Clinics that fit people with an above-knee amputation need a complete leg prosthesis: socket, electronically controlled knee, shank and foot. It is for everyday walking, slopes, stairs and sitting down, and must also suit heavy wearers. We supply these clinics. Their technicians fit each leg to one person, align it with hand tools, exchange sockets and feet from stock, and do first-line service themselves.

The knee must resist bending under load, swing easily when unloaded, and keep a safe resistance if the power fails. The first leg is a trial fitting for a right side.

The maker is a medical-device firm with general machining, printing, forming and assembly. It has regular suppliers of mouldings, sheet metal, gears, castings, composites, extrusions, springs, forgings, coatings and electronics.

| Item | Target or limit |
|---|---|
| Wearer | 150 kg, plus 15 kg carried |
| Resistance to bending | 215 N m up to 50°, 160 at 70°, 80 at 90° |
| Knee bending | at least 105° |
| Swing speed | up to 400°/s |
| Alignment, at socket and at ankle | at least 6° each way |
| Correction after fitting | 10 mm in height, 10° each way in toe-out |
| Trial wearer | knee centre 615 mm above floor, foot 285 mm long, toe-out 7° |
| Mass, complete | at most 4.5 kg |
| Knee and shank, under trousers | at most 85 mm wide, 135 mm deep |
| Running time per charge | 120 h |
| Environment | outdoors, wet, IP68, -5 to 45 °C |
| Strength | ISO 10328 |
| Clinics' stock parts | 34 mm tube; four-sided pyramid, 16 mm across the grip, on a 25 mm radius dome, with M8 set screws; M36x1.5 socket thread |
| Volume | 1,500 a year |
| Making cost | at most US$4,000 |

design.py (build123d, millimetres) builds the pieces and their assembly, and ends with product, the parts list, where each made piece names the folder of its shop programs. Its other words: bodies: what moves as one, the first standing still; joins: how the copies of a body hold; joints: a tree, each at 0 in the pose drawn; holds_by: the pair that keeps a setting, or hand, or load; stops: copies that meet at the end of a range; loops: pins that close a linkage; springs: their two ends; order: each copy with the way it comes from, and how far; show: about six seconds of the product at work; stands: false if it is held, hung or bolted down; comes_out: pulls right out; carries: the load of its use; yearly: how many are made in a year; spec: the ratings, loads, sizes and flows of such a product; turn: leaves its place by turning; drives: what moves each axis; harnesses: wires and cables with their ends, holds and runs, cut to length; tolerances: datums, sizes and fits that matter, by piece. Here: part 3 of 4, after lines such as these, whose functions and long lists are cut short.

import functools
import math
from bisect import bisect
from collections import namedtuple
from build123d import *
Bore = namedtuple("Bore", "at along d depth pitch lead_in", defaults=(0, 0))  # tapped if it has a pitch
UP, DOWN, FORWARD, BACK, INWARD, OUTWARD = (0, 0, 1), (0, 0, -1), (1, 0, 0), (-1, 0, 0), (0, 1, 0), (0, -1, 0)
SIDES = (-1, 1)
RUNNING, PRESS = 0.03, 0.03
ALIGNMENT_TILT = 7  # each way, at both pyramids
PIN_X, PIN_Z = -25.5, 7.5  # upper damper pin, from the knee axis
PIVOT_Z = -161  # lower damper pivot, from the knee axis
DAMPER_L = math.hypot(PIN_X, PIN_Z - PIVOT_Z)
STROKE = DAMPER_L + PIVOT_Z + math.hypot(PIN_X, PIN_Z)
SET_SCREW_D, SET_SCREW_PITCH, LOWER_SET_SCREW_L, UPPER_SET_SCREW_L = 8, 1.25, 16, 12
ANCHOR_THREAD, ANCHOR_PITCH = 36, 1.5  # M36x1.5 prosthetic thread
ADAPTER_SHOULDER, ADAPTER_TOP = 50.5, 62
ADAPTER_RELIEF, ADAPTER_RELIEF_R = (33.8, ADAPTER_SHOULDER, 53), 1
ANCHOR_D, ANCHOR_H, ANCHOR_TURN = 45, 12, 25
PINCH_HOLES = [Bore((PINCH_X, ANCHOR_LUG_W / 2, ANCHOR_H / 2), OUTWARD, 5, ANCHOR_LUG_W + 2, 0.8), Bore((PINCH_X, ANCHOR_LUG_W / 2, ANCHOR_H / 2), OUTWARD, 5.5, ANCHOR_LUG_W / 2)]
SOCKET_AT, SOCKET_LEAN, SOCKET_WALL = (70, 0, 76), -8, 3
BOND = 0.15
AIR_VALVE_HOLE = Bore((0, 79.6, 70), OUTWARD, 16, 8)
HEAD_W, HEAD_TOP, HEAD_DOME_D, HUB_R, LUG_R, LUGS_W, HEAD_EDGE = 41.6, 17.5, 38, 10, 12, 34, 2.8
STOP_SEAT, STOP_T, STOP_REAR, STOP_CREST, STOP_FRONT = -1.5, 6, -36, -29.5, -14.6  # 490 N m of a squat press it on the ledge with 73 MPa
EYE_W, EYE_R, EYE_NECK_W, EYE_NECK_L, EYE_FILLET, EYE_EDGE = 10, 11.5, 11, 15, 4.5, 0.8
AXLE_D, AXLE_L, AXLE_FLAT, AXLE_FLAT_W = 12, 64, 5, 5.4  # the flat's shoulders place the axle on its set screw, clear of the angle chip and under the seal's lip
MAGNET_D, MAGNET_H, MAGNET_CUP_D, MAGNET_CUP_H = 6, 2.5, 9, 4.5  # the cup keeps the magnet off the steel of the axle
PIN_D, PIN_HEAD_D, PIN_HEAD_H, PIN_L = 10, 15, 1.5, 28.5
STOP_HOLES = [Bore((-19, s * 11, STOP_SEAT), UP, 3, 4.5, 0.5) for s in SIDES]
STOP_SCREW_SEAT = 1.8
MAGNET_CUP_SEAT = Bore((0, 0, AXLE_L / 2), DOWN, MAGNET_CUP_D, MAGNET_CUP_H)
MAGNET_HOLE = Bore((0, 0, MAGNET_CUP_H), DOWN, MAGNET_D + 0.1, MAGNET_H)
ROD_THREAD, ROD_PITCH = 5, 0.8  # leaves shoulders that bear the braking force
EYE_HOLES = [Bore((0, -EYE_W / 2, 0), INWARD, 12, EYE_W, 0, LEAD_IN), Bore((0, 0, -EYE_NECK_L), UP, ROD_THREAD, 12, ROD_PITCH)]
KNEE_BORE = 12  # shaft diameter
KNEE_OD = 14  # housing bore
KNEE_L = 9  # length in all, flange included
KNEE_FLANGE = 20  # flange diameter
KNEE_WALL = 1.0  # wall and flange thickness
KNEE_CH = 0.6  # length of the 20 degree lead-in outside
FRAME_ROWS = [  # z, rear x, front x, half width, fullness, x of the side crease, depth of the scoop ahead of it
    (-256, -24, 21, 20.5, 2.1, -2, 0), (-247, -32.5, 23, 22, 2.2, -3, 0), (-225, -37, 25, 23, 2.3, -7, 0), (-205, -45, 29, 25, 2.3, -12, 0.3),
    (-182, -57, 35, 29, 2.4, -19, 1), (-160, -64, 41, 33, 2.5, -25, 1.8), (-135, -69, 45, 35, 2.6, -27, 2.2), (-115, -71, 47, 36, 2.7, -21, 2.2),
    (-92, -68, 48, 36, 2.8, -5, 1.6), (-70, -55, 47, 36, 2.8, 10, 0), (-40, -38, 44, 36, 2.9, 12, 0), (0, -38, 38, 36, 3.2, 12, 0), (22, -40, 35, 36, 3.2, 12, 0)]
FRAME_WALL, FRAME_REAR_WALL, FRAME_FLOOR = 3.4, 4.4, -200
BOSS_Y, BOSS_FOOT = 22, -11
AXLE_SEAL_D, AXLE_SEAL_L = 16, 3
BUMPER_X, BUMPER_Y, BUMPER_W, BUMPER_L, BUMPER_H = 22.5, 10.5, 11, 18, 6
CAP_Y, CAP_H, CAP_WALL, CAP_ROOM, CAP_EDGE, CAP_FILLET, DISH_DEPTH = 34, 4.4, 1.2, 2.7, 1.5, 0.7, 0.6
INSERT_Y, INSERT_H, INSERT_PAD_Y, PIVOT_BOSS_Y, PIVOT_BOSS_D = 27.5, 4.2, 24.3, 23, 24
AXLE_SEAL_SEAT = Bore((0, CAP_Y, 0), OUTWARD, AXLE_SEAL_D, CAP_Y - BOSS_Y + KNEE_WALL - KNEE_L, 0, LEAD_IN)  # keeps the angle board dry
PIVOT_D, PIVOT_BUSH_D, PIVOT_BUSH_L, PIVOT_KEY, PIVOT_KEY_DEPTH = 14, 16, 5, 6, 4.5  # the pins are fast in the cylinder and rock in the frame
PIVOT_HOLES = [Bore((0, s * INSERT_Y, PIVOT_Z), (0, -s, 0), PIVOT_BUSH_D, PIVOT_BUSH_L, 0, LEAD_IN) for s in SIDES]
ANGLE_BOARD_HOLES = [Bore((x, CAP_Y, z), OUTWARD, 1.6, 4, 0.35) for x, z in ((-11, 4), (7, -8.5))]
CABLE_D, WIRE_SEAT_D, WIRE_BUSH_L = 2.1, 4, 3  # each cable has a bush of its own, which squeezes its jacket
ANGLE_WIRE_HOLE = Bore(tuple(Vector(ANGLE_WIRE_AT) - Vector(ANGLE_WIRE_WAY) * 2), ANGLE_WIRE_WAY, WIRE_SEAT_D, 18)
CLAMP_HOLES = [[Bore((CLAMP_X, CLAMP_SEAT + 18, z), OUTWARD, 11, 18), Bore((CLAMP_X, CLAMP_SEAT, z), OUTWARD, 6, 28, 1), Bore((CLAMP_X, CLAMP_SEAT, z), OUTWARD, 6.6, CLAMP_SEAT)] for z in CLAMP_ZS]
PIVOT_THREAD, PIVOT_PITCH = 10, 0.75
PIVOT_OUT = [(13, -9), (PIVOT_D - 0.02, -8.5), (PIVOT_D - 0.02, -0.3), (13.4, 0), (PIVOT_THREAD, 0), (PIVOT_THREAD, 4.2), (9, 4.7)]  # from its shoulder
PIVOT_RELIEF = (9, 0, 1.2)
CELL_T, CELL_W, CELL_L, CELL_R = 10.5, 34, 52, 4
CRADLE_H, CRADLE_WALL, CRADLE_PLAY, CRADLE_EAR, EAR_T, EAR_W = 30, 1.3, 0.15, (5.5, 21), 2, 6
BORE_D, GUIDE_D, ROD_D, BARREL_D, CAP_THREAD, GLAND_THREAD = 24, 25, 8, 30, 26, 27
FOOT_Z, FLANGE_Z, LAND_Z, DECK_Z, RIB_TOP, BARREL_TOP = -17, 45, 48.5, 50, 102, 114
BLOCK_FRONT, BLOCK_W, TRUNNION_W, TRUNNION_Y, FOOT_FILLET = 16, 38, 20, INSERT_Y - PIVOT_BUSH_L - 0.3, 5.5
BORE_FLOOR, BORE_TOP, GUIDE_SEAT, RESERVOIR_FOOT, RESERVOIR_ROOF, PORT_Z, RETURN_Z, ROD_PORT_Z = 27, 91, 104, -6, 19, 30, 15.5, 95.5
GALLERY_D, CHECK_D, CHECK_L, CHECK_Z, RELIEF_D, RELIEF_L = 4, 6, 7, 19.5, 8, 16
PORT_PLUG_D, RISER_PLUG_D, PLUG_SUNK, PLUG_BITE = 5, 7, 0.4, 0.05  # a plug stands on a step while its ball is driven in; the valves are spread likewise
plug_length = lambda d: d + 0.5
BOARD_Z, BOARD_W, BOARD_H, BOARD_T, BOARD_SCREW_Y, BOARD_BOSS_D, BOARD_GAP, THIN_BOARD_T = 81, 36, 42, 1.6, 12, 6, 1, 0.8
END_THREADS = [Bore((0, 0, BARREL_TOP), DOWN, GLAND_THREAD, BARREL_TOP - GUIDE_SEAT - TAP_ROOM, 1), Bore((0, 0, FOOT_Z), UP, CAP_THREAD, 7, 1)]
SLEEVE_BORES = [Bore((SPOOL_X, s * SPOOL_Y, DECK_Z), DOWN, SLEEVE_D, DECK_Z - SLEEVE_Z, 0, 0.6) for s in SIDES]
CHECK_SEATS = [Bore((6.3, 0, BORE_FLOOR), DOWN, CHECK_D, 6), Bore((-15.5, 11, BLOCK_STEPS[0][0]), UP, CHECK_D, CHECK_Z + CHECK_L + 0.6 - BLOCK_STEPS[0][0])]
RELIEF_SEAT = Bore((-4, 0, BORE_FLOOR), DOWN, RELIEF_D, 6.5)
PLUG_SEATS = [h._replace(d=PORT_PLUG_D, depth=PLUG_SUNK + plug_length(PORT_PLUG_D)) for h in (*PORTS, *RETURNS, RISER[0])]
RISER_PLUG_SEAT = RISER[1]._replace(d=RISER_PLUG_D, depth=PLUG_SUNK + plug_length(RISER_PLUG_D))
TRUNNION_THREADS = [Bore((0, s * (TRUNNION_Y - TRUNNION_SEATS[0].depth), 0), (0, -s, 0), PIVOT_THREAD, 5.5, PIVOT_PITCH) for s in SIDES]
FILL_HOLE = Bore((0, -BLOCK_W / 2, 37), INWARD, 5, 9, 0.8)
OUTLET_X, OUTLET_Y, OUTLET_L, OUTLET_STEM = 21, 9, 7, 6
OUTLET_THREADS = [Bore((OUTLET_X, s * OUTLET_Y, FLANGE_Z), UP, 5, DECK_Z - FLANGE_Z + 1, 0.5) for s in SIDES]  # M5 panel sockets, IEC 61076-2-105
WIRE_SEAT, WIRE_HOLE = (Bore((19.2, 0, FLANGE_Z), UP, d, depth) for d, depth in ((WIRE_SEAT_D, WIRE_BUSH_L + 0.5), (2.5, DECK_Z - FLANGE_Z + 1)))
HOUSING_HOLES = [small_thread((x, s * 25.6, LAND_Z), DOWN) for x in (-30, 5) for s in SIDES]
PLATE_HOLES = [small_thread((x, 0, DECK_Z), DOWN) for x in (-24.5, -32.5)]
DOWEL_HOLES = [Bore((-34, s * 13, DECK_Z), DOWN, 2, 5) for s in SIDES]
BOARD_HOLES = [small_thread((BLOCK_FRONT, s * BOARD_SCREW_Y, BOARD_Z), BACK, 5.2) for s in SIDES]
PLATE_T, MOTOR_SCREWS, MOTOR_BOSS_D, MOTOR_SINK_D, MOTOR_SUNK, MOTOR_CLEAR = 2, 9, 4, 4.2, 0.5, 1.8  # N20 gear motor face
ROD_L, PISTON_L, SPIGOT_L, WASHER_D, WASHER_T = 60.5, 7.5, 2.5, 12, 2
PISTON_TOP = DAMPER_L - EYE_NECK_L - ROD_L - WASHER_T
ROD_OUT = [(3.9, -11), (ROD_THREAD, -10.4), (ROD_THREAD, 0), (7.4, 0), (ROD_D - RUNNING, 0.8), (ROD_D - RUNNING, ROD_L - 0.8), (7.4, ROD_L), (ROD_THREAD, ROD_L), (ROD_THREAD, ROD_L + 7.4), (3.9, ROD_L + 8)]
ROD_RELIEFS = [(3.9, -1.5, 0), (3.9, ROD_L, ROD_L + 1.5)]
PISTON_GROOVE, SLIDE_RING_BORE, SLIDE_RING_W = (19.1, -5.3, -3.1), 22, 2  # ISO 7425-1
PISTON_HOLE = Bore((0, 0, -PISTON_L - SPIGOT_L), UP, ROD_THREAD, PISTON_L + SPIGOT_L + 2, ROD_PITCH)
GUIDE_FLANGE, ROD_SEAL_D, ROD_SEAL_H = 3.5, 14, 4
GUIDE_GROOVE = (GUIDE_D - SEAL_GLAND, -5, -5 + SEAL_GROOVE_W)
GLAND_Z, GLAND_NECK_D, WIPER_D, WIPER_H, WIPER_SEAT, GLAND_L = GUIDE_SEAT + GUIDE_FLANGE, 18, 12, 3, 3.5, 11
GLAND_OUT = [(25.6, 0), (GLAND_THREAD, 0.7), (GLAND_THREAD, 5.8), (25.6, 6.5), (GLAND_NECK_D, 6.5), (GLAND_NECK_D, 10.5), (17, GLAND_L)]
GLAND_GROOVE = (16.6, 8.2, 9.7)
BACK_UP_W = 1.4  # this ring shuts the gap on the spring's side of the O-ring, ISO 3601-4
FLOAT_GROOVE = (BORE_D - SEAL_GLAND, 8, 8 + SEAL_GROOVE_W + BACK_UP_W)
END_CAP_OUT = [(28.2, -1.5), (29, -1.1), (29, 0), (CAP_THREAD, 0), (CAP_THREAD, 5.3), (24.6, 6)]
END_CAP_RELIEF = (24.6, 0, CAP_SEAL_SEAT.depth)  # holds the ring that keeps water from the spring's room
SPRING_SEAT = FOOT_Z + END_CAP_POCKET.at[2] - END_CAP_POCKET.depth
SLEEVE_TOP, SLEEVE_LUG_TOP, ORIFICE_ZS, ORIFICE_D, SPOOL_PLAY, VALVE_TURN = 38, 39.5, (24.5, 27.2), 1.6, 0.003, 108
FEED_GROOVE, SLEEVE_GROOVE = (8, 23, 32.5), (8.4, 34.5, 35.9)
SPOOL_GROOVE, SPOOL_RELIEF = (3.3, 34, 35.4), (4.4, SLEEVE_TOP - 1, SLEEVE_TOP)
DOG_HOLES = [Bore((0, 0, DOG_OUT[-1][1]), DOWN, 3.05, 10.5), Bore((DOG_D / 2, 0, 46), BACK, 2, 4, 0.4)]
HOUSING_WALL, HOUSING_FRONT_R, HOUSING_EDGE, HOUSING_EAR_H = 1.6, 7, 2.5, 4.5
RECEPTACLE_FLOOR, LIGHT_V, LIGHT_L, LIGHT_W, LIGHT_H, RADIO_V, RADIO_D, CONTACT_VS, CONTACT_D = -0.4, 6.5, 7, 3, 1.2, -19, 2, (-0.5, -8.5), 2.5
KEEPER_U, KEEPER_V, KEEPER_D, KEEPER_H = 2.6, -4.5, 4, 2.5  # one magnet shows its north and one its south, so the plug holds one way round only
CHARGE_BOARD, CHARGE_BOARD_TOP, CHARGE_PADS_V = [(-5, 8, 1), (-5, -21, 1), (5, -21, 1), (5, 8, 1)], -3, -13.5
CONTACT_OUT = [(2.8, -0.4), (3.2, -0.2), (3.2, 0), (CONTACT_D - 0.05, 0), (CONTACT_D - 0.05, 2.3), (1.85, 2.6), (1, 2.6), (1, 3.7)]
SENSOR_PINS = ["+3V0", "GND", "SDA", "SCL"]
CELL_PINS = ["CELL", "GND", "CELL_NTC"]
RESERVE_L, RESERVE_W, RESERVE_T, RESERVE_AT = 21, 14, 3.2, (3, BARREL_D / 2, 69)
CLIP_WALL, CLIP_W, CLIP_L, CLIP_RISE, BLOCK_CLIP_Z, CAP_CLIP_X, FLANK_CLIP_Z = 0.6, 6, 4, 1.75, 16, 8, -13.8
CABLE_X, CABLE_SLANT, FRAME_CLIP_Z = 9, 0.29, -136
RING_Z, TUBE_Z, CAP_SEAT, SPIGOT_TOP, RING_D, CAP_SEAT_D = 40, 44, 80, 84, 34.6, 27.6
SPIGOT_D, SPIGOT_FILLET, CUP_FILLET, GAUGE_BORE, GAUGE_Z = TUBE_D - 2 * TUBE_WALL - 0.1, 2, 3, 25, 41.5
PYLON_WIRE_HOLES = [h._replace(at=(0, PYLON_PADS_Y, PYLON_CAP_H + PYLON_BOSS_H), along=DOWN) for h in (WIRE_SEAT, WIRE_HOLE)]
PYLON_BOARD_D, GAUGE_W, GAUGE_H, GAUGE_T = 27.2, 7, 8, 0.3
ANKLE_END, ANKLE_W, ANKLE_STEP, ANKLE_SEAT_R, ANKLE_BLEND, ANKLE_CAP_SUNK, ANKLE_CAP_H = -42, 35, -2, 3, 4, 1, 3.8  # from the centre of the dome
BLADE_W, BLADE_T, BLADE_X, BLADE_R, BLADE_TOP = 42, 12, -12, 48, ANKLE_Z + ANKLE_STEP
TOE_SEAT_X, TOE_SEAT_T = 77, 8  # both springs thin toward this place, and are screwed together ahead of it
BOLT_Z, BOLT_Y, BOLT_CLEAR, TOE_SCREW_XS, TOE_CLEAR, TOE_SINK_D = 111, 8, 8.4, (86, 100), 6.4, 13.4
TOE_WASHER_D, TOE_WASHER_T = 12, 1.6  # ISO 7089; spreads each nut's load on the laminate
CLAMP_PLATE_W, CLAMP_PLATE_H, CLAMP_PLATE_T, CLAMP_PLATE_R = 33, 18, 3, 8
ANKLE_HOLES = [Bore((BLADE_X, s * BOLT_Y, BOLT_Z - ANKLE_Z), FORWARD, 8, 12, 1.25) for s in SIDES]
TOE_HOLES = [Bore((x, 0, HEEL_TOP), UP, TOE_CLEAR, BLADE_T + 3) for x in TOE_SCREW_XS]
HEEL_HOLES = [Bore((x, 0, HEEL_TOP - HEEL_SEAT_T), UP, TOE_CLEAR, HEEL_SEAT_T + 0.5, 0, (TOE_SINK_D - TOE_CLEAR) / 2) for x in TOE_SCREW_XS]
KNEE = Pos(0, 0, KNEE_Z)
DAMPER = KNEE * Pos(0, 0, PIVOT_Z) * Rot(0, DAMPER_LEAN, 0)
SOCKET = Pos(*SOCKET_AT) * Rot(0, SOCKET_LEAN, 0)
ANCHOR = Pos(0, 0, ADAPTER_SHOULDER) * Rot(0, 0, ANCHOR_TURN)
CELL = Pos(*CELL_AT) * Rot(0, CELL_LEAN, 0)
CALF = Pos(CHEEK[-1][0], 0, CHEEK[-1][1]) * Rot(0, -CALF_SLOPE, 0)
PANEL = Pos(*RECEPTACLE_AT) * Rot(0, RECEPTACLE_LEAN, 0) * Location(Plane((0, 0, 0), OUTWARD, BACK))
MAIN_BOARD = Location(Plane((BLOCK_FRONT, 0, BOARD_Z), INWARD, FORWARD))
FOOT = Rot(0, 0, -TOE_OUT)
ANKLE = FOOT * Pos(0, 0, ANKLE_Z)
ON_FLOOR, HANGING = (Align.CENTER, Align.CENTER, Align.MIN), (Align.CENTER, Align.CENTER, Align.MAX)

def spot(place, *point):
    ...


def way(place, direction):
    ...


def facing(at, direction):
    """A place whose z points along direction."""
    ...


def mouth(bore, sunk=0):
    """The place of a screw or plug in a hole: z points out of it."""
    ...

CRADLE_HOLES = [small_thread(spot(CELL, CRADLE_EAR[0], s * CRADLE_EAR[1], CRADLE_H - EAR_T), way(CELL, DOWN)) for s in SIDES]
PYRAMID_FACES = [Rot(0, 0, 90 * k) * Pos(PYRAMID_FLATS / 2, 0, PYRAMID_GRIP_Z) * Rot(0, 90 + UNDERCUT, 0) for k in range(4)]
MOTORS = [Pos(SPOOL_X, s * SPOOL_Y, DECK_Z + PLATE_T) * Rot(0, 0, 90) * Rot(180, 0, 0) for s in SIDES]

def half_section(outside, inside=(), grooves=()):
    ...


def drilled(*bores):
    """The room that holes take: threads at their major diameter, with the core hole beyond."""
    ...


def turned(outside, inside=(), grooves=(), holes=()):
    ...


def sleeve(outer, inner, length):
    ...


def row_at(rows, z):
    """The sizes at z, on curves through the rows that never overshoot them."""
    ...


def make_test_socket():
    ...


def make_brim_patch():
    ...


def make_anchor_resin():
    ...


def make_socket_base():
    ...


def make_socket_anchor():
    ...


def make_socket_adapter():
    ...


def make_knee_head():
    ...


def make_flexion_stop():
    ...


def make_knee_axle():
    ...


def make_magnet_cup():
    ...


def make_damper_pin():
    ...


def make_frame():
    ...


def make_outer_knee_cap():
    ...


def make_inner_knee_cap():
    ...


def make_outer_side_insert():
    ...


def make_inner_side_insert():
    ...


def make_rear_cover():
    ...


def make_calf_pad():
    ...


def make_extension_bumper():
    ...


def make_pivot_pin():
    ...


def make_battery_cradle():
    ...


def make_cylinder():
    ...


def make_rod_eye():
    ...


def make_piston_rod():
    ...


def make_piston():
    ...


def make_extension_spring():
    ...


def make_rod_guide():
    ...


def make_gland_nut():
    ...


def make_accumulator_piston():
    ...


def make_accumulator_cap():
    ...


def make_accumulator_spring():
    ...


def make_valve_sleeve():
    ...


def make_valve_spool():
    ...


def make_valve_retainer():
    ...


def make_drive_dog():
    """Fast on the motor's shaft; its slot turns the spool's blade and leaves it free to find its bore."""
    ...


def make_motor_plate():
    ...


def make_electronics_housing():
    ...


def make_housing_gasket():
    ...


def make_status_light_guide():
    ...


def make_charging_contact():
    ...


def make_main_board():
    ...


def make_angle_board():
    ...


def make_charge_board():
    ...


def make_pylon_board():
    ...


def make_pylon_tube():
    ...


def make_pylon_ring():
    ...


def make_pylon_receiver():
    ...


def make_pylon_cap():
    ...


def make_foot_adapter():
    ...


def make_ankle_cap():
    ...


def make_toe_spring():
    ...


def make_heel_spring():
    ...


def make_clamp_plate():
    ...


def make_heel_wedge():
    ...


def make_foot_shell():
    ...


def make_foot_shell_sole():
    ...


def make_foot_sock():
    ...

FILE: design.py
def screw(profile, key, key_depth):
    with BuildPart() as piece:
        revolve(half_section(profile), Axis.Z)
        with BuildSketch(Plane.XY.offset(profile[-1][1])):
            RegularPolygon(key / 2, 6, major_radius=False)
        extrude(amount=-key_depth, mode=Mode.SUBTRACT)
    return piece.part


def shank(d, length):
    tip = min(0.12 * d, 0.6)
    return [(d - 2 * tip, -length), (d, tip - length)]


def make_cap_screw(d, length):
    head, key = {1.6: (3, 1.5), 2.5: (4.5, 2), 3: (5.5, 2.5), 5: (8.5, 4), 6: (10, 5)}[d]  # ISO 4762
    return screw([*shank(d, length), (d, 0), (head, 0), (head, 0.9 * d), (0.9 * head, d)], key, 0.55 * d)


def make_button_screw(d, length):
    head, key = {5: (9.5, 3), 8: (14, 5)}[d]  # ISO 7380
    return screw([*shank(d, length), (d, 0), (head, 0), (head, 0.08 * d), (0.45 * head, 0.55 * d, 0.55 * head)], key, 0.35 * d)


def make_countersunk_screw(d, length):
    head, key = {1.6: (3.2, 0.9), 6: (13.4, 4)}[d]  # ISO 10642
    return screw([*shank(d, length), (d, (d - head) / 2), (head, 0)], key, 0.44 * d)

def make_set_screw(d, length):
    return screw([*shank(d, length), (d, -0.06 * d), (0.88 * d, 0)], d / 2, min(0.6 * d, 0.4 * length))  # ISO 4026


def make_lock_nut():
    with BuildPart() as nut:  # ISO 7040, M6
        add(turned([(10, 0), (11.5, 0.6), (11.5, 4.6), (10, 5.2), (9.4, 5.2), (9.4, 6.3), (8, 7)], [(6, 0), (6, 7)]))
        with BuildSketch():
            RegularPolygon(5, 6, major_radius=False)
        extrude(amount=7, mode=Mode.INTERSECT)
    return nut.part


def make_o_ring(bore, cord):
    with BuildPart() as seal:
        Torus((bore + cord) / 2, cord / 2)
    return seal.part


def make_disc(d, height):
    return turned([(d - 0.3, 0), (d, 0.15), (d, height - 0.15), (d - 0.3, height)])


def make_knee_bush():
    lead = KNEE_CH * math.tan(math.radians(20))
    with BuildPart() as bush:
        with Locations((0, 0, KNEE_WALL - KNEE_L)):
            Cylinder(KNEE_OD / 2, KNEE_L, align=(Align.CENTER, Align.CENTER, Align.MIN))
        chamfer(bush.edges().filter_by(GeomType.CIRCLE).sort_by(Axis.Z)[0], KNEE_CH, lead, reference=bush.faces().filter_by(GeomType.CYLINDER)[0])
        Cylinder(KNEE_FLANGE / 2, KNEE_WALL, align=(Align.CENTER, Align.CENTER, Align.MIN))
        Cylinder(KNEE_BORE / 2, 3 * KNEE_L, mode=Mode.SUBTRACT)
        fillet(bush.edges().filter_by(GeomType.CIRCLE).group_by(Axis.Z)[-1].sort_by(SortBy.RADIUS)[0], 0.9 * KNEE_WALL)  # the bend
        with Locations((0, -KNEE_FLANGE / 2, 0)):
            Box(0.1 + 0.008 * KNEE_OD, KNEE_FLANGE, 3 * KNEE_L, mode=Mode.SUBTRACT)  # the joint
    return bush.part


def make_axle_seal():
    """Rubber on a steel ring, with its lip as it stands before fitting."""
    return turned([(12.6, 0.1), (13.8, 2), (14.6, 2), (14.6, 0), (AXLE_SEAL_D - 0.3, 0), (AXLE_SEAL_D + 0.2, 0.6), (AXLE_SEAL_D + 0.2, AXLE_SEAL_L)], [(AXLE_D - 0.3, 0.5), (12.8, AXLE_SEAL_L)])


def make_wrapped_bush(bore, d, length):
    return turned([(d - 0.4, 0), (d + PRESS, 0.5), (d + PRESS, length - 0.5), (d - 0.4, length)], [(bore + 0.4, 0), (bore, 0.2), (bore, length - 0.2), (bore + 0.4, length)])


def make_rod_seal():
    """A U-cup with its lips as they stand before fitting."""
    middle, lip, edge = (ROD_SEAL_D + ROD_D) / 2, 0.5, 0.8 * ROD_SEAL_H
    return turned([(ROD_SEAL_D - 0.1, 0), (ROD_SEAL_D + lip, edge), (ROD_SEAL_D - 0.4, ROD_SEAL_H), (middle + 1, ROD_SEAL_H), (middle, 0.55 * ROD_SEAL_H)],
                  [(ROD_D + 0.1, 0), (ROD_D - lip, edge), (ROD_D + 0.4, ROD_SEAL_H), (middle - 1, ROD_SEAL_H)])


def make_wiper():
    return turned([(WIPER_D - 0.3, 0), (WIPER_D + 0.2, 0.6), (WIPER_D + 0.2, WIPER_H), (9.6, WIPER_H), (8.6, WIPER_H + 0.5)], [(9.4, 0), (9.4, 1.5), (ROD_D - RUNNING, WIPER_H), (ROD_D - RUNNING, WIPER_H + 0.5)])


def make_expander_plug(d):
    with BuildPart() as plug:
        add(turned([(d - 0.4, -plug_length(d)), (d + PLUG_BITE, 0.5 - plug_length(d)), (d + PLUG_BITE, 0)], holes=[Bore((0, 0, 0), DOWN, 0.66 * d, 0.4 * d)]))
        with Locations((0, 0, -0.38 * d)):
            Sphere(0.35 * d)
    return plug.part


def make_check_valve():
    """A press-in cartridge that opens toward +z: seat, ball and cage."""
    with BuildPart() as valve:
        add(turned([(CHECK_D + PLUG_BITE, 0), (CHECK_D + PLUG_BITE, CHECK_L - 0.5), (CHECK_D - 0.4, CHECK_L)], [(3.2, 0), (3.2, 1.2), (5.2, 2.2), (5.2, CHECK_L)]))
        with Locations((0, 0, 4.6)):
            Sphere(1.75)
        with Locations((0, 0, 6.1)):
            Box(5.5, 0.8, 0.8)
    return valve.part


def make_relief_valve():
    """A press-in cartridge that opens toward -z."""
    body = [(RELIEF_D - 0.6, 0), (RELIEF_D + PLUG_BITE, 1), (RELIEF_D + PLUG_BITE, RELIEF_SEAT.depth), (RELIEF_D - 0.4, RELIEF_SEAT.depth + 0.5), (RELIEF_D - 0.4, RELIEF_L)]
    return turned(body, holes=[Bore((0, 0, 0), UP, 4.5, 3), Bore((0, 0, RELIEF_L), DOWN, 3, 2)])


def make_cut_ring(bore, width):
    with BuildPart() as ring:
        Cylinder(BORE_D / 2, width)
        Hole(bore / 2)
        with Locations((BORE_D / 2, 0)):
            Box(BORE_D, 0.1, width, mode=Mode.SUBTRACT)  # its ends overlap
    return ring.part


def make_reserve_capacitor():
    with BuildPart() as capacitor:
        Box(RESERVE_L, RESERVE_W, RESERVE_T, align=ON_FLOOR)
        fillet(capacitor.edges().filter_by(Axis.X), 0.8)
    return capacitor.part


def make_gear_motor():
    width, flats, gears, can, back = 12, 10, 9, 15, 32
    with BuildPart() as motor:
        Box(width, flats, 1.5, align=HANGING)
        with Locations((0, 0, 1 - gears), (0, 0, -gears - can - 2)):
            Box(width, flats, 1, align=HANGING)  # gearbox plate and encoder board
        with Locations((4.9, -3.9, -0.5), (-4.9, 3.9, -0.5)):
            Cylinder(1, gears - 1, align=HANGING)
        with Locations((-1.8, -1.8, 0.8 - gears)):
            Cylinder(2.9, 3.2, align=ON_FLOOR)
        Cylinder(MOTOR_BOSS_D / 2, 0.8, align=ON_FLOOR)
        Cylinder(1.53, 4, mode=Mode.SUBTRACT)
        with GridLocations(MOTOR_SCREWS, 0, 2, 1):
            Cylinder(0.8, 4, mode=Mode.SUBTRACT)
        with BuildSketch(Plane.XY.offset(-gears)):
            Circle(width / 2 - 0.05)
            Rectangle(width, flats, mode=Mode.INTERSECT)
        extrude(amount=-can)
        with Locations((0, 0, -gears - can)):
            Cylinder(2.5, 2, align=HANGING)
            Cylinder(0.5, 6, align=HANGING)
        with Locations((0, 0, -back)):
            Cylinder(3.8, 3, align=ON_FLOOR)  # encoder magnet
    return motor.part


def make_gear_motor_shaft():
    with BuildPart() as shaft:
        with Locations((0, 0, -4.5)):
            Cylinder(1.5, 14.5, align=ON_FLOOR)
        with Locations((0, 1, 1)):
            Box(3, 3, 10, align=(Align.CENTER, Align.MIN, Align.MIN), mode=Mode.SUBTRACT)
        with BuildSketch(Plane.XY.offset(-4.5)):
            Circle(3.3)
            with PolarLocations(3.5, 22):
                Rectangle(0.9, 0.5)
        extrude(amount=2.8)
    return shaft.part


def make_wire_bush():
    return sleeve(WIRE_SEAT_D + 0.3, CABLE_D, WIRE_BUSH_L)


def make_panel_socket():
    """Potted, with a sealing ring in the face of its hexagon; the plug comes from +z."""
    d = OUTLET_THREADS[0].d
    with BuildPart() as socket:
        add(turned([*shank(d, OUTLET_STEM), (d, 0), (6.5, 0), (6.5, OUTLET_L - 0.3), (5.9, OUTLET_L)]))
        with BuildSketch():
            RegularPolygon(3.5, 6, major_radius=False, rotation=30)
        extrude(amount=2)
        add(drilled(Bore((0, 0, OUTLET_L), DOWN, d, 5)), mode=Mode.SUBTRACT)
    return socket.part


def make_cable_clip():
    with BuildPart() as clip:
        with BuildSketch(Plane.YZ):
            Rectangle(CLIP_W, CLIP_WALL, align=(Align.CENTER, Align.MIN))
            with Locations((0, CLIP_RISE)):
                Circle(CABLE_D / 2 + CLIP_WALL)
                Circle(CABLE_D / 2, mode=Mode.SUBTRACT)
                Rectangle(0.3, CABLE_D, align=(Align.CENTER, Align.MIN), mode=Mode.SUBTRACT)
        extrude(amount=CLIP_L / 2, both=True)
    return clip.part


def make_air_valve():
    d, end = AIR_VALVE_HOLE.d - 0.1, -SOCKET_WALL - 0.5
    return turned([(d, end), (d, 0), (24, 0), (24, 3), (18, 4), (18, 7), (10, 7), (10, 9)], holes=[Bore((0, 0, end), UP, 6, 8)])


def make_strain_gauge():
    with BuildPart() as gauge:
        add(sleeve(GAUGE_BORE - 0.06, GAUGE_BORE - 2 * GAUGE_T, GAUGE_H))
        Box(GAUGE_BORE, GAUGE_W, GAUGE_H, align=(Align.MIN, Align.CENTER, Align.MIN), mode=Mode.INTERSECT)
    return gauge.part


def make_cell():
    with BuildPart() as cell:
        with BuildSketch():
            RectangleRounded(CELL_T, CELL_W, CELL_R)
        extrude(amount=CELL_L)
        chamfer(cell.edges().filter_by(Plane.XY), 0.5)
    return cell.part


def inner_wall(z):
    """A place on the angle cable's way down the inner side of the frame: x runs up it, and z points off the wall."""
    def on_wall(x, z):
        rear, front, half, fullness, *_ = row_at(FRAME_ROWS, z)
        reach = (front - rear - FRAME_WALL - FRAME_REAR_WALL) / 2
        return Vector(x, (half - FRAME_WALL) * (1 - abs((x - front + FRAME_WALL) / reach + 1) ** fullness) ** (1 / fullness), z)

    along = lambda z: on_wall(CABLE_X + CABLE_SLANT * z, z)
    up, ahead = along(z + 0.5) - along(z - 0.5), on_wall(along(z).X + 1, z) - along(z)
    return KNEE * Location(Plane(along(z), up, ahead.cross(up)))


CLIPS = [DAMPER * Location(Plane(*place)) for place in (
    ((BLOCK_FRONT, 0, BLOCK_CLIP_Z), UP, FORWARD), *(((0, s * BLOCK_W / 2, FLANK_CLIP_Z), FORWARD, (0, s, 0)) for s in SIDES), ((CAP_CLIP_X, 0, FOOT_Z + END_CAP_OUT[0][1]), FORWARD, DOWN))]
CLIPS += [inner_wall(FRAME_CLIP_Z) * Pos(0, 0, BOND)]
WIRE_BUSHES = [KNEE * mouth(ANGLE_WIRE_HOLE, ANGLE_WIRE_HOLE.depth / 2), DAMPER * mouth(WIRE_SEAT, WIRE_SEAT.depth), ANKLE * Pos(0, 0, CAP_SEAT) * mouth(PYLON_WIRE_HOLES[0], WIRE_SEAT.depth)]

if __name__ == "__main__":
    middle = lambda groove: Pos(0, 0, (groove[1] + groove[2]) / 2)
    side = lambda y: KNEE * Location(Plane.XZ.offset(-y))
    on_axis = lambda z: DAMPER * Pos(0, 0, z)
    over = Rot(180, 0, 0)
    valves = [DAMPER * Pos(*bore.at[:2]) for bore in SLEEVE_BORES]
    magnet_cup = KNEE * facing((0, AXLE_L / 2 - MAGNET_CUP_SEAT.depth, 0), INWARD)
    small_screw = make_cap_screw(2.5, 6)
    copies = lambda piece, places: [place * piece for place in places]

    assembly = Compound(children=[
        KNEE * make_frame(),  # Frame-1
        *copies(make_knee_bush(), [KNEE * Location(Plane((0, s * BOSS_Y, 0), UP, (0, -s, 0))) for s in SIDES]),  # Knee bush
        KNEE * mouth(AXLE_SEAL_SEAT, AXLE_SEAL_SEAT.depth) * make_axle_seal(),  # Axle seal-1
        *copies(make_wrapped_bush(PIVOT_D, PIVOT_BUSH_D, PIVOT_BUSH_L), [KNEE * facing(h.at, h.along) for h in PIVOT_HOLES]),  # Trunnion bush
        *copies(make_extension_bumper(), [KNEE * Pos(BUMPER_X, s * BUMPER_Y, -BUMPER_H) for s in SIDES]),  # Extension bumper
        side(-CAP_Y) * make_outer_knee_cap(),  # Outer knee cap-1
        side(CAP_Y) * make_inner_knee_cap(),  # Inner knee cap-1
        side(-INSERT_Y) * make_outer_side_insert(),  # Outer side insert-1
        side(INSERT_Y) * make_inner_side_insert(),  # Inner side insert-1
        KNEE * make_rear_cover(),  # Rear cover-1
        KNEE * CALF * make_calf_pad(),  # Calf pad-1
        *copies(make_cap_screw(6, 16), [KNEE * mouth(holes[1]) for holes in CLAMP_HOLES]),  # Clamp screw
        KNEE * CELL * make_battery_cradle(),  # Battery cradle-1
        KNEE * CELL * make_cell(),  # Battery-1
        *copies(small_screw, [KNEE * mouth(h, -EAR_T) for h in CRADLE_HOLES]),  # Cradle screw
        *copies(make_cable_clip(), CLIPS),  # Cable clip
        *copies(make_wire_bush(), WIRE_BUSHES),  # Wire bush
        side(CAP_Y + THIN_BOARD_T) * make_angle_board(),  # Angle encoder board-1
        *copies(make_cap_screw(1.6, 4), [KNEE * mouth(h, -THIN_BOARD_T) for h in ANGLE_BOARD_HOLES]),  # Angle board screw

        KNEE * make_knee_head(),  # Knee head-1
        KNEE * Location(Plane((0, 0, 0), UP, INWARD)) * make_knee_axle(),  # Knee axle-1
        KNEE * Pos(0, 0, AXLE_FLAT + 8) * make_set_screw(5, 8),  # Axle set screw-1
        magnet_cup * make_magnet_cup(),  # Magnet cup-1
        magnet_cup * mouth(MAGNET_HOLE, MAGNET_H) * make_disc(MAGNET_D, MAGNET_H),  # Angle magnet-1
        KNEE * Pos(0, 0, STOP_SEAT) * make_flexion_stop(),  # Flexion stop-1
        *copies(make_cap_screw(3, 5), [KNEE * mouth(h, -STOP_SCREW_SEAT) for h in STOP_HOLES]),  # Stop screw
        KNEE * facing((PIN_X, PIN_HEAD_H - LUGS_W / 2, PIN_Z), INWARD) * make_damper_pin(),  # Damper pin-1
        KNEE * facing((PIN_X, LUGS_W / 2, PIN_Z), INWARD) * make_countersunk_screw(6, 12),  # Damper pin screw-1

        DAMPER * make_cylinder(),  # Cylinder-1
        *copies(make_pivot_pin(), [DAMPER * facing(h.at, h.along) for h in TRUNNION_THREADS]),  # Pivot pin
        *copies(make_check_valve(), [DAMPER * mouth(CHECK_SEATS[0], CHECK_SEATS[0].depth), DAMPER * Pos(*CHECK_SEATS[1].at[:2], CHECK_Z)]),  # Check valve
        DAMPER * Pos(*CHECK_SEATS[1].at[:2]) * make_valve_retainer(),  # Valve retainer-1
        DAMPER * mouth(RELIEF_SEAT, RELIEF_SEAT.depth) * make_relief_valve(),  # Relief valve-1
        *copies(make_expander_plug(PORT_PLUG_D), [DAMPER * mouth(h, PLUG_SUNK) for h in PLUG_SEATS]),  # Port plug
        DAMPER * mouth(RISER_PLUG_SEAT, PLUG_SUNK) * make_expander_plug(RISER_PLUG_D),  # Riser plug-1
        DAMPER * mouth(FILL_HOLE) * sleeve(9, 5.1, 1),  # Fill seal-1
        DAMPER * mouth(FILL_HOLE, -1) * make_button_screw(5, 6),  # Fill screw-1
        on_axis(GUIDE_SEAT) * make_rod_guide(),  # Rod guide-1
        on_axis(GUIDE_SEAT) * middle(GUIDE_GROOVE) * make_o_ring(21.5, 2),  # Guide seal-1
        on_axis(GLAND_Z) * over * make_rod_seal(),  # Rod seal-1
        on_axis(GLAND_Z) * make_gland_nut(),  # Gland nut-1
        on_axis(GLAND_Z + WIPER_SEAT) * make_wiper(),  # Rod wiper-1
        on_axis(GLAND_Z) * middle(GLAND_GROOVE) * make_o_ring(16.5, 1),  # Collar seal-1
        on_axis(PISTON_TOP) * make_piston(),  # Piston-1
        on_axis(PISTON_TOP) * middle(PISTON_GROOVE) * make_cut_ring(SLIDE_RING_BORE, SLIDE_RING_W),  # Piston seal-1
        on_axis(PISTON_TOP) * middle(PISTON_GROOVE) * make_o_ring(19, 1.8),  # Piston O-ring-1
        on_axis(PISTON_TOP) * sleeve(WASHER_D, ROD_THREAD + 0.3, WASHER_T),  # Piston washer-1
        on_axis(PISTON_TOP + WASHER_T) * make_piston_rod(),  # Piston rod-1
        on_axis(BORE_FLOOR) * make_extension_spring(),  # Extension spring-1
        on_axis(DAMPER_L) * make_rod_eye(),  # Rod eye-1
        on_axis(DAMPER_L) * facing(EYE_HOLES[0].at, INWARD) * make_wrapped_bush(PIN_D, EYE_HOLES[0].d, EYE_W),  # Eye bush-1
        on_axis(RESERVOIR_ROOF) * over * make_accumulator_piston(),  # Accumulator piston-1
        on_axis(RESERVOIR_ROOF) * over * middle(FLOAT_GROOVE) * Pos(0, 0, -BACK_UP_W / 2) * make_o_ring(20.5, 2),  # Accumulator seal-1
        on_axis(RESERVOIR_ROOF) * over * Pos(0, 0, FLOAT_GROOVE[2] - BACK_UP_W / 2) * make_cut_ring(FLOAT_GROOVE[0], BACK_UP_W),  # Accumulator back-up ring-1
        on_axis(SPRING_SEAT) * make_accumulator_spring(),  # Accumulator spring-1
        on_axis(FOOT_Z) * make_accumulator_cap(),  # Accumulator cap-1
        on_axis(FOOT_Z) * middle(END_CAP_RELIEF) * make_o_ring(24.5, 1.5),  # Cap seal-1
        *copies(make_valve_sleeve(), valves),  # Valve sleeve
        *copies(make_o_ring(8.3, 1), [place * middle(SLEEVE_GROOVE) for place in valves]),  # Sleeve seal
        *copies(make_valve_spool(), valves),  # Valve spool
        *copies(make_o_ring(3.2, 1), [place * middle(SPOOL_GROOVE) for place in valves]),  # Spool seal
        *copies(make_drive_dog(), valves),  # Drive dog
        *copies(make_set_screw(2, 3), [place * mouth(DOG_HOLES[1], 0.5) for place in valves]),  # Dog set screw
        *copies(make_disc(2, 6), [DAMPER * mouth(h, 6 - PLATE_T) for h in DOWEL_HOLES]),  # Plate dowel
        on_axis(DECK_Z) * make_motor_plate(),  # Motor plate-1
        *copies(small_screw, [DAMPER * mouth(h, -PLATE_T) for h in PLATE_HOLES]),  # Plate screw
        *copies(make_gear_motor(), [DAMPER * place for place in MOTORS]),  # Valve motor
        *copies(make_gear_motor_shaft(), [DAMPER * place for place in MOTORS]),  # Valve motor shaft
        *copies(make_countersunk_screw(1.6, 3), [DAMPER * place * Pos(s * MOTOR_SCREWS / 2, 0, PLATE_T - MOTOR_SUNK) for place in MOTORS for s in SIDES]),  # Motor screw

        DAMPER * MAIN_BOARD * make_main_board(),  # Main board-1
        *copies(small_screw, [DAMPER * mouth(h, -BOARD_T) for h in BOARD_HOLES]),  # Board screw
        DAMPER * facing((7, -BARREL_D / 2, 68), OUTWARD) * make_disc(8, 2.7),  # Vibrator-1
        DAMPER * Location(Plane(RESERVE_AT, UP, INWARD)) * make_reserve_capacitor(),  # Reserve capacitor-1
        DAMPER * mouth(OUTLET_THREADS[0]) * make_panel_socket(),  # Cell outlet-1
        DAMPER * mouth(OUTLET_THREADS[1]) * make_panel_socket(),  # Sensor outlet-1
        on_axis(LAND_Z) * make_housing_gasket(),  # Housing gasket-1
        DAMPER * make_electronics_housing(),  # Electronics housing-1
        *copies(make_cap_screw(2.5, 8), [DAMPER * mouth(h, -HOUSING_EAR_H) for h in HOUSING_HOLES]),  # Housing screw
        DAMPER * PANEL * Pos(0, LIGHT_V, RECEPTACLE_FLOOR) * make_status_light_guide(),  # Status light guide-1
        DAMPER * PANEL * Pos(0, RADIO_V, -1.5) * make_disc(RADIO_D, 5),  # Radio light pipe-1
        *copies(make_disc(KEEPER_D, KEEPER_H), [DAMPER * PANEL * Pos(s * KEEPER_U, KEEPER_V, RECEPTACLE_FLOOR - CONTACT_OUT[0][1]) * over for s in SIDES]),  # Plug magnet
        *copies(make_charging_contact(), [DAMPER * PANEL * Pos(0, v, RECEPTACLE_FLOOR) * over for v in CONTACT_VS]),  # Charging contact
        DAMPER * PANEL * Pos(0, 0, CHARGE_BOARD_TOP - THIN_BOARD_T) * make_charge_board(),  # Charge board-1

        KNEE * make_socket_adapter(),  # Socket adapter-1
        *copies(make_set_screw(SET_SCREW_D, UPPER_SET_SCREW_L), [KNEE * face * Pos(0, 0, UPPER_SET_SCREW_L) for face in PYRAMID_FACES]),  # Upper set screw
        KNEE * ANCHOR * make_socket_anchor(),  # Socket anchor-1
        KNEE * ANCHOR * make_anchor_resin(),  # Anchor resin-1
        KNEE * ANCHOR * mouth(PINCH_HOLES[0]) * make_cap_screw(5, 14),  # Pinch screw-1
        KNEE * make_socket_base(),  # Socket base-1
        KNEE * SOCKET * make_test_socket(),  # Test socket-1
        KNEE * SOCKET * make_brim_patch(),  # Brim patch-1
        KNEE * SOCKET * mouth(AIR_VALVE_HOLE) * make_air_valve(),  # Air valve-1

        ANKLE * Pos(0, 0, TUBE_Z) * make_pylon_tube(),  # Pylon tube-1
        ANKLE * Pos(0, 0, RING_Z) * make_pylon_ring(),  # Pylon ring-1
        ANKLE * make_pylon_receiver(),  # Pylon receiver-1
        *copies(make_strain_gauge(), [ANKLE * Pos(0, 0, GAUGE_Z) * Rot(0, 0, turn) for turn in (0, 180)]),  # Strain gauge
        ANKLE * Pos(0, 0, SPIGOT_TOP) * make_pylon_board(),  # Pylon board-1
        ANKLE * Pos(0, 0, CAP_SEAT) * make_pylon_cap(),  # Pylon cap-1
        *copies(make_set_screw(SET_SCREW_D, LOWER_SET_SCREW_L), [ANKLE * face * Pos(0, 0, LOWER_SET_SCREW_L) for face in PYRAMID_FACES]),  # Lower set screw

        ANKLE * make_foot_adapter(),  # Foot adapter-1

        *copies(make_ankle_cap(), [ANKLE * Rot(0, 0, turn) * Location(Plane.XZ.offset(ANKLE_W / 2 - ANKLE_CAP_SUNK)) for turn in (0, 180)]),  # Ankle cap
        FOOT * make_toe_spring(),  # Toe spring-1
        FOOT * Location(Plane((BLADE_X - BLADE_T, 0, BOLT_Z), OUTWARD, BACK)) * make_clamp_plate(),  # Clamp plate-1
        *copies(make_button_screw(8, 25), [ANKLE * mouth(h, -BLADE_T - CLAMP_PLATE_T) for h in ANKLE_HOLES]),  # Foot bolt
        FOOT * make_heel_spring(),  # Heel spring-1
        *copies(make_countersunk_screw(6, 25), [FOOT * mouth(h) for h in HEEL_HOLES]),  # Toe screw
        *copies(sleeve(TOE_WASHER_D, TOE_CLEAR, TOE_WASHER_T), [FOOT * Pos(*h.at) * Pos(0, 0, TOE_SEAT_T) for h in TOE_HOLES]),  # Toe washer
        *copies(make_lock_nut(), [FOOT * Pos(*h.at) * Pos(0, 0, TOE_SEAT_T + TOE_WASHER_T) for h in TOE_HOLES]),  # Toe nut
        FOOT * make_heel_wedge(),  # Heel wedge-1
        FOOT * make_foot_sock(),  # Foot sock-1
        FOOT * make_foot_shell(),  # Foot shell-1
        FOOT * make_foot_shell_sole(),  # Foot shell sole-1
    ])


def made(material, finish, *threads):
    return {"material": material, "finish": finish, **({"threads": list(threads)} if threads else {})}


def bought(name, material, finish, grams, *threads):
    return {"bought": name, "grams": grams, **made(material, finish, *threads)}


def male(d, pitch, z0, z1):
    return {"male": True, "d": d, "pitch": pitch, "from": [0, 0, z0], "to": [0, 0, z1]}


def female(bore):
    return {"male": False, "d": bore.d, "pitch": bore.pitch, "from": bore.at, "to": spot(mouth(bore, bore.depth), 0, 0, 0)}


def each(name, count):
    return [f"{name}-{k + 1}" for k in range(count)]


def put(names, direction=UP, travel=30, place=KNEE):
    return {"put": [names] if isinstance(names, str) else names, "from": way(place, direction), "travel": travel}


def put_in(name, bores, place=KNEE, travel=20):
    return [put(copy, -Vector(bore.along), travel, place) for copy, bore in zip(each(name, len(bores)), bores)]


def group(name, first, *steps):
    return {"group": name, "steps": [{"put": [first] if isinstance(first, str) else first}, *steps]}


ALLOY, HARD_STAINLESS, TITANIUM = "aluminium 7075-T6", "stainless steel 420", "titanium grade 5"
DARK, CARBON, SKIN = "#2f2e2d plastic", "#3a3633 plastic", "#bf8e6c plastic"
ZINC_FLAKE = "zinc flake coated steel"  # ISO 10683, with a sealing top coat
standard = lambda name, finish="stainless steel": {"bought": name, "finish": finish}
o_ring = lambda size: {"bought": f"ORING {size}", "material": "rubber NBR"}
GEAR_MOTOR = "micro metal gear motor N20, 150:1, 6 V, 150 rpm, 0.127 N m and 0.67 A stalled, encoder"
DAMPER_AXIS = way(DAMPER, UP)
in_damper = lambda *point: spot(DAMPER, *point)
in_knee = lambda *point: spot(KNEE, *point)
VALVES, VALVE_RANGE = ("flexion valve", "extension valve"), [0, VALVE_TURN]
FRAME_COVERS = ["Outer knee cap-1", "Inner knee cap-1", "Outer side insert-1", "Inner side insert-1", "Rear cover-1", "Calf pad-1"]
PLUGS = [*each("Port plug", 5), "Riser plug-1"]
RESERVE_TRAVEL = STROKE * (ROD_D / BORE_D) ** 2  # the accumulator takes up the rod's volume


def pose(knee, flexion_valve, extension_valve, seconds):
    """A moment of the gait; a valve is open at 0 and shut from 97 degrees. Bending at 60 degrees a second meets 15 N m at 43 and 110 at 77."""
    length = (Vector(spot(Rot(0, -knee, 0), PIN_X, 0, PIN_Z)) - Vector(0, 0, PIVOT_Z)).length
    aligned = dict.fromkeys(("lower pyramid.tilt", "lower pyramid.lean", "lower pyramid.turn", "tube clamp.slide", "tube clamp.turn"), 0)
    return {"move": {**aligned, "knee": knee, "flexion valve": flexion_valve, "extension valve": extension_valve, "accumulator": RESERVE_TRAVEL * (DAMPER_L - length) / STROKE}, "seconds": seconds}


def alignment_screws(level):
    return [f"{level.lower()} {side} screw" for side in ("front", "inner", "rear", "outer")]


def alignment(level, on, moves, pyramid, place):
    """A pyramid coupling: once its four set screws are backed off, it tilts on its dome and can be lifted from it."""
    backed_off = 3.5 * 360
    screws = [{"name": name, "type": "screw", "on": moves, "moves": name, "at": spot(place * face, 0, 0, 0), "axis": way(place * face, UP), "pitch": SET_SCREW_PITCH, "range": [0, backed_off]}
              for name, face in zip(alignment_screws(level), PYRAMID_FACES)]
    # The fitter takes longer or shorter screws as the tilt asks. The turn is only play: it squares up as they are tightened
    tilt = [-ALIGNMENT_TILT, ALIGNMENT_TILT]
    return [{"name": f"{level.lower()} pyramid", "type": "ball", "on": on, "moves": moves, "at": spot(place, 0, 0, 0), "axis": UP, "range": {"tilt": tilt, "lean": tilt, "turn": tilt},
             "after": dict.fromkeys(alignment_screws(level), backed_off), "lifts_off": True, "holds_by": [f"{level} set screw-1", pyramid]}, *screws]


PIECES = {
    "Test socket": made("PETG", "clear"),
    "Brim patch": made("PA12", CARBON),
    "Socket base": made("PA12", CARBON),
    "Socket anchor": made(HARD_STAINLESS, "blackened steel", female(Bore((0, 0, 0), UP, ANCHOR_THREAD, ANCHOR_H, ANCHOR_PITCH))),
    "Socket adapter": made(TITANIUM, "#85807b titanium", male(ANCHOR_THREAD, ANCHOR_PITCH, ADAPTER_RELIEF[2], ADAPTER_TOP)),
    "Knee head": made(TITANIUM, "polished titanium"),
    "Knee axle": made(HARD_STAINLESS, "stainless steel"),
    "Magnet cup": made("stainless steel 303", "stainless steel"),
    "Damper pin": made(HARD_STAINLESS, "stainless steel"),
    "Flexion stop": made("aluminium 6061-T6", "#2f2e2d anodised aluminium"),
    "Extension bumper": made("TPU", "black plastic"),  # 90 Shore A
    "Frame": {**made("aluminium A356", "#7d746e paint"), "inside": "black paint"},
    "Outer knee cap": made("ASA", DARK),
    "Inner knee cap": made("ASA", DARK),
    "Outer side insert": made("ASA", DARK),
    "Inner side insert": made("ASA", DARK),
    "Rear cover": made("ASA", DARK),
    "Calf pad": made("ASA", "#bdb39f plastic"),
    "Pivot pin": made(HARD_STAINLESS, "stainless steel", male(PIVOT_THREAD, PIVOT_PITCH, PIVOT_RELIEF[2], PIVOT_OUT[-1][1])),
    "Battery cradle": made("PA6-GF30", "black plastic"),
    "Cylinder": made(ALLOY, "dark grey anodised aluminium", *map(female, END_THREADS + TRUNNION_THREADS + OUTLET_THREADS)),
    "Piston rod": made(HARD_STAINLESS, "polished stainless steel", male(ROD_THREAD, ROD_PITCH, ROD_OUT[0][1], ROD_RELIEFS[0][1]), male(ROD_THREAD, ROD_PITCH, ROD_RELIEFS[1][2], ROD_OUT[-1][1])),
    "Rod eye": made(HARD_STAINLESS, "stainless steel", female(EYE_HOLES[1]._replace(depth=9))),
    "Piston": made("phosphor bronze", "bronze", female(PISTON_HOLE._replace(depth=PISTON_L + SPIGOT_L))),
    "Extension spring": made("spring steel", "bright steel"),
    "Rod guide": made("phosphor bronze", "bronze"),
    "Gland nut": made("brass C360", "brass", male(GLAND_THREAD, 1, 0, GLAND_OUT[3][1])),
    "Accumulator piston": made("aluminium 6061-T6", "aluminium"),
    "Accumulator cap": made("aluminium 6061-T6", "aluminium", male(CAP_THREAD, 1, END_CAP_RELIEF[2], END_CAP_OUT[-1][1])),
    "Accumulator spring": made("stainless steel 304", "stainless steel"),
    "Valve sleeve": made(HARD_STAINLESS, "stainless steel"),
    "Valve spool": made(HARD_STAINLESS, "stainless steel"),
    "Valve retainer": made("stainless steel 303", "stainless steel"),
    "Drive dog": made("stainless steel 303", "stainless steel"),
    "Motor plate": made("stainless steel 304", "stainless steel"),
    "Electronics housing": made("PA6-GF30", "#38342f plastic"),
    "Housing gasket": made("rubber EPDM", "black rubber"),
    "Status light guide": made("PC", "clear"),
    "Charging contact": made("brass C360", "gold"),
    "Main board": made("FR4", "green plastic"),
    "Charge board": made("FR4", "green plastic"),
    "Angle encoder board": made("FR4", "green plastic"),
    "Pylon board": made("FR4", "green plastic"),
    "Pylon tube": made(ALLOY, "#b9a683 anodised aluminium"),
    "Pylon ring": made("ASA", "black plastic"),
    "Pylon receiver": made(TITANIUM, "polished titanium"),
    "Pylon cap": made("ASA", "black plastic"),
    "Foot adapter": made(HARD_STAINLESS, "#8b8583 stainless steel"),
    "Ankle cap": made("ASA", "#2b2623 plastic"),
    "Toe spring": made("filament-wound GRP", "black paint"),
    "Heel spring": made("pultruded GRP", "black paint"),
    "Clamp plate": made("stainless steel 304", "stainless steel"),
    "Heel wedge": made("foam", "grey foam"),  # wedge and shell are cellular polyurethane
    "Foot shell": made("foam", SKIN),
    "Foot shell sole": made("foam", SKIN),

    "Foot sock": bought("knitted polyethylene sock for prosthetic feet, size 26 to 30", "fabric", "black fabric", 20),
    "Air valve": bought("one-way air valve for suction sockets, 16 mm seat", "PA6", "white plastic", 5),
    "Anchor resin": bought("two-part epoxy casting resin", "epoxy resin", "grey plastic", 9),
    "Knee bush": bought("flanged composite bush 12 x 14 x 9, flange 20, stainless back", "stainless steel 316 with PTFE lining", "stainless steel", 3.96),
    "Trunnion bush": bought("wrapped composite bush 14 x 16 x 5", "bronze with PTFE lining", "bronze", 1.8),
    "Eye bush": bought("wrapped composite bush 10 x 12 x 10", "bronze with PTFE lining", "bronze", 2.6),
    "Rod seal": bought("hydraulic rod seal 8 x 14 x 4, polyurethane u-cup, 400 bar", "polyurethane rubber, 93 Shore A", "blue", 0.4),
    "Rod wiper": bought("rod wiper 8 x 12 x 3, press-in", "rubber NBR", "black rubber", 0.3),
    "Check valve": bought("press-in ball check valve 6 x 7, 280 bar, 6 l/min", "stainless steel", "stainless steel", 0.7),
    "Relief valve": bought("press-in pressure relief valve 8 x 16, opens at no less than 200 bar, 6 l/min", "stainless steel", "stainless steel", 4),
    "Port plug": bought("ball expander sealing plug 5 x 5.5, 350 bar", "stainless steel", "stainless steel", 0.7),
    "Riser plug": bought("ball expander sealing plug 7 x 7.5, 350 bar", "stainless steel", "stainless steel", 1.9),
    "Piston seal": {**bought("step-cut piston slide ring 24 x 22 x 2, bronze-filled PTFE, 400 bar", "PTFE", "brown plastic", 0.4), "flexible": True},
    "Accumulator back-up ring": {**bought("scarf-cut back-up ring 24 x 20.7 x 1.4, PTFE", "PTFE", "white plastic", 0.35), "flexible": True},
    "Piston washer": bought("hardened washer 5.3 x 12 x 2, 45 HRC", "hardened steel", "bright steel", 1.4),
    "Reserve capacitor": bought("flat supercapacitor 470 mF, 5.5 V, 45 milliohm, 21 x 14 x 3.2, with leads", "aluminium laminate", "aluminium", 1.3),
    "Fill seal": bought("flat sealing ring DIN 7603 5 x 9 x 1, aluminium", "aluminium", "aluminium", 0.1),
    "Valve motor": bought(GEAR_MOTOR, "steel", "zinc steel", 10.5, *(female(Bore((s * MOTOR_SCREWS / 2, 0, 0), DOWN, 1.6, 1.5, 0.35)) for s in SIDES)),
    "Valve motor shaft": bought(GEAR_MOTOR, "steel", "steel", 1.5),
    "Battery": bought("lithium-ion prismatic cell 103450, 3.6 V, 2.35 Ah, with protection board, thermistor and leads, potted watertight", "lithium-ion cell in a sealed sleeve", "blue plastic", 41),
    "Vibrator": bought("coin vibration motor 8 x 2.7, 3 V, 70 mA, with leads", "steel", "zinc steel", 0.8),
    "Strain gauge": bought("foil strain gauge, full bridge, 5000 ohm, with leads", "polyimide", "#c8792a plastic", 0.05),
    **{name: bought(f"M5 panel socket, {poles} poles, 1 A, IP68, potted, with sealing ring and solder cups", "stainless steel", "stainless steel", 1.5, male(5, 0.5, 0, -OUTLET_STEM))
       for name, poles in (("Cell outlet", len(CELL_PINS)), ("Sensor outlet", len(SENSOR_PINS)))},
    "Wire bush": bought("silicone cable seal for a 2.1 jacket in a 4 mm bore, 3 long", "silicone", "black rubber", 0.04),
    "Cable clip": bought("bonded cable clip for cables of 2.1 to 2.4", "PA6", "black plastic", 0.05),
    "Radio light pipe": bought("round light pipe 2 x 5", "PC", "clear", 0.02),
    "Angle magnet": bought("neodymium disc magnet 6 x 2.5, magnetised across", "neodymium", "nickel", 0.5),
    "Plug magnet": standard("MAGNET 4x2.5", "black paint"),
    "Axle seal": bought("rotary shaft seal 12 x 16 x 3, single lip without spring", "rubber NBR", "black rubber", 0.5),
    "Guide seal": o_ring("21.5x2"),
    "Piston O-ring": o_ring("19x1.8"),
    "Accumulator seal": o_ring("20.5x2"),
    "Cap seal": o_ring("24.5x1.5"),
    "Collar seal": o_ring("16.5x1"),
    "Sleeve seal": o_ring("8.3x1"),
    "Spool seal": o_ring("3.2x1"),
    "Upper set screw": standard("ISO4026 M8x12 45H", ZINC_FLAKE),  # tightened to 15 N m
    "Lower set screw": standard("ISO4026 M8x16 45H", ZINC_FLAKE),  # tightened to 15 N m
    "Axle set screw": standard("ISO4026 M5x8"),
    "Dog set screw": standard("ISO4026 M2x3"),
    "Plate dowel": standard("ISO2338 2x6"),
    "Clamp screw": standard("ISO4762 M6x16"),
    "Pinch screw": standard("ISO4762 M5x14 12.9", ZINC_FLAKE),  # tightened to 10 N m
    "Stop screw": standard("ISO4762 M3x5"),
    **{name: standard("ISO4762 M2.5x6") for name in ("Cradle screw", "Plate screw", "Board screw")},
    "Housing screw": standard("ISO4762 M2.5x8"),
    "Angle board screw": standard("ISO4762 M1.6x4"),
    "Motor screw": bought("countersunk socket screw M1.6 x 3", "stainless steel", "stainless steel", 0.06, male(1.6, 0.35, -0.8, -3)),
    "Damper pin screw": standard("ISO10642 M6x12"),
    "Toe screw": standard("ISO10642 M6x25"),
    "Toe washer": standard("ISO7089 M6"),
    "Toe nut": standard("ISO7040 M6"),
    "Fill screw": standard("ISO7380 M5x6"),
    "Foot bolt": standard("ISO7380 M8x25"),
}

ORDER = [
    group("shell", "Foot shell-1", put("Foot shell sole-1", DOWN)),
    group("foot", "Toe spring-1",
          put("Foot adapter-1", FORWARD, 60, FOOT), put("Clamp plate-1", BACK, 20, FOOT), put(each("Foot bolt", 2), BACK, 35, FOOT),
          put("Heel wedge-1", DOWN, 60), put("Heel spring-1", DOWN), put(each("Toe screw", 2), DOWN), put(each("Toe washer", 2)), put(each("Toe nut", 2)),
          put("Ankle cap-1", OUTWARD, 15, FOOT), put("Ankle cap-2", INWARD, 15, FOOT), put("Foot sock-1", DOWN, 160), put("@shell", DOWN, 110)),
    group("pylon cap", "Pylon cap-1", put("Wire bush-3", UP, 15)),
    group("pylon", "Pylon receiver-1",
          put(each("Strain gauge", 2)), put("Pylon board-1"), put("@pylon cap"), put("Pylon ring-1", UP, 65), put("Pylon tube-1", UP, 60)),
    group("guide", "Rod guide-1", put("Guide seal-1", DOWN, 15, DAMPER), put("Rod seal-1", UP, 15, DAMPER)),
    group("gland", "Gland nut-1", put("Collar seal-1", UP, 15, DAMPER), put("Rod wiper-1", UP, 15, DAMPER)),
    group("piston", "Piston-1", *(put(name, UP, 15, DAMPER) for name in ("Piston O-ring-1", "Piston seal-1", "Piston washer-1", "Piston rod-1"))),
    group("accumulator", "Accumulator piston-1", *(put(name, UP, 20, DAMPER) for name in ("Accumulator back-up ring-1", "Accumulator seal-1"))),
    group("eye", "Rod eye-1", put("Eye bush-1", OUTWARD, 15)),
    group("valves", "Motor plate-1",
          *(put([f"Valve motor-{k}", f"Valve motor shaft-{k}"], UP, 45, DAMPER) for k in (1, 2)), put(each("Motor screw", 4), DOWN, 15, DAMPER),
          put(each("Drive dog", 2), DOWN, 15, DAMPER), put(each("Dog set screw", 2), FORWARD, 10, DAMPER)),
    *(group(f"{part} {k}", f"Valve {part}-{k}", put(f"{part.title()} seal-{k}", DOWN, 20, DAMPER)) for part in ("sleeve", "spool") for k in (1, 2)),
    group("end cap", "Accumulator cap-1", put("Cap seal-1", UP, 15, DAMPER)),
    group("housing", "Electronics housing-1",
          put(["Status light guide-1", "Radio light pipe-1", *each("Plug magnet", 2), *each("Charging contact", 2)], UP, 15, DAMPER * PANEL),
          {"put": ["Charge board-1"], "path": [way(DAMPER * PANEL, (0, 0, -1.6)), way(DAMPER, (0, 0, -70))]}),
    group("head", "Knee head-1", put("Flexion stop-1", DOWN), put(each("Stop screw", 2), DOWN)),
    group("damper", "Cylinder-1",
          *(put(name, DOWN, 50, DAMPER) for name in ("Check valve-2", "Valve retainer-1", "Riser plug-1")), *put_in("Port plug", PLUG_SEATS, DAMPER),
          put(["Check valve-1", "Relief valve-1", *each("Plate dowel", 2)], UP, 100, DAMPER), *(put(f"@{part} {k}", UP, 100, DAMPER) for part in ("sleeve", "spool") for k in (1, 2)),
          put("@accumulator", DOWN, 45, DAMPER), put("Extension spring-1", UP, 90, DAMPER), put("@piston", UP, 40, DAMPER), put("@guide", UP, 75, DAMPER), put("@gland", UP, 65, DAMPER),
          put("@valves", UP, 95, DAMPER), put(each("Plate screw", 2), UP, 75, DAMPER), put("Fill seal-1", OUTWARD, 15), put("Fill screw-1", OUTWARD, 20),
          put("Accumulator spring-1", DOWN, 35, DAMPER), put("@end cap", DOWN, 15, DAMPER),
          put(["Cell outlet-1", "Sensor outlet-1", "Wire bush-2", "Cable clip-4"], DOWN, 70, DAMPER), put(["Vibrator-1", "Cable clip-2"], OUTWARD, 20), put(["Reserve capacitor-1", "Cable clip-3"], INWARD, 20),
          put(["Cable clip-1", "Main board-1"], FORWARD, 20, DAMPER), put(each("Board screw", 2), FORWARD, 20, DAMPER),
          put("Housing gasket-1", UP, 120, DAMPER), put("@housing", UP, 120, DAMPER), put(each("Housing screw", 4), UP, 80, DAMPER), put("@eye", UP, 15, DAMPER),
          put("@head", FORWARD, 70), put("Damper pin-1", OUTWARD, 45), put("Damper pin screw-1", INWARD, 25)),
    group("axle", "Knee axle-1", put("Magnet cup-1", INWARD, 15), put("Angle magnet-1", INWARD, 15)),
    group("knee", "Frame-1",
          put("Knee bush-1", INWARD, 12), put("Knee bush-2", OUTWARD, 12), *put_in("Trunnion bush", PIVOT_HOLES),
          put("Axle seal-1", INWARD, 15), *put_in("Wire bush", [ANGLE_WIRE_HOLE]), put("Angle encoder board-1", INWARD, 15), put(each("Angle board screw", 2), INWARD, 15),
          put(each("Extension bumper", 2)), {"put": ["Cable clip-5"], "path": [(0, -25, 0), (0, 0, 170)]},
          {"put": ["Battery cradle-1"], "path": [way(CELL, (0, 0, 20)), (0, 0, 190)]}, put(each("Cradle screw", 2), UP, 70, CELL), put("Battery-1", UP, 90, CELL),
          {"put": ["@damper"], "path": [way(DAMPER, (0, 0, 70)), (-120, 0, 0)]},
          put("@axle", OUTWARD, 75), put("Axle set screw-1", UP, 40), *put_in("Pivot pin", PIVOT_HOLES, travel=30),
          put(["Inner knee cap-1", "Inner side insert-1"], INWARD, 15), put(["Outer knee cap-1", "Outer side insert-1"], OUTWARD, 15),
          put("Rear cover-1", BACK, 25), put("Calf pad-1", UP, 30, CALF)),
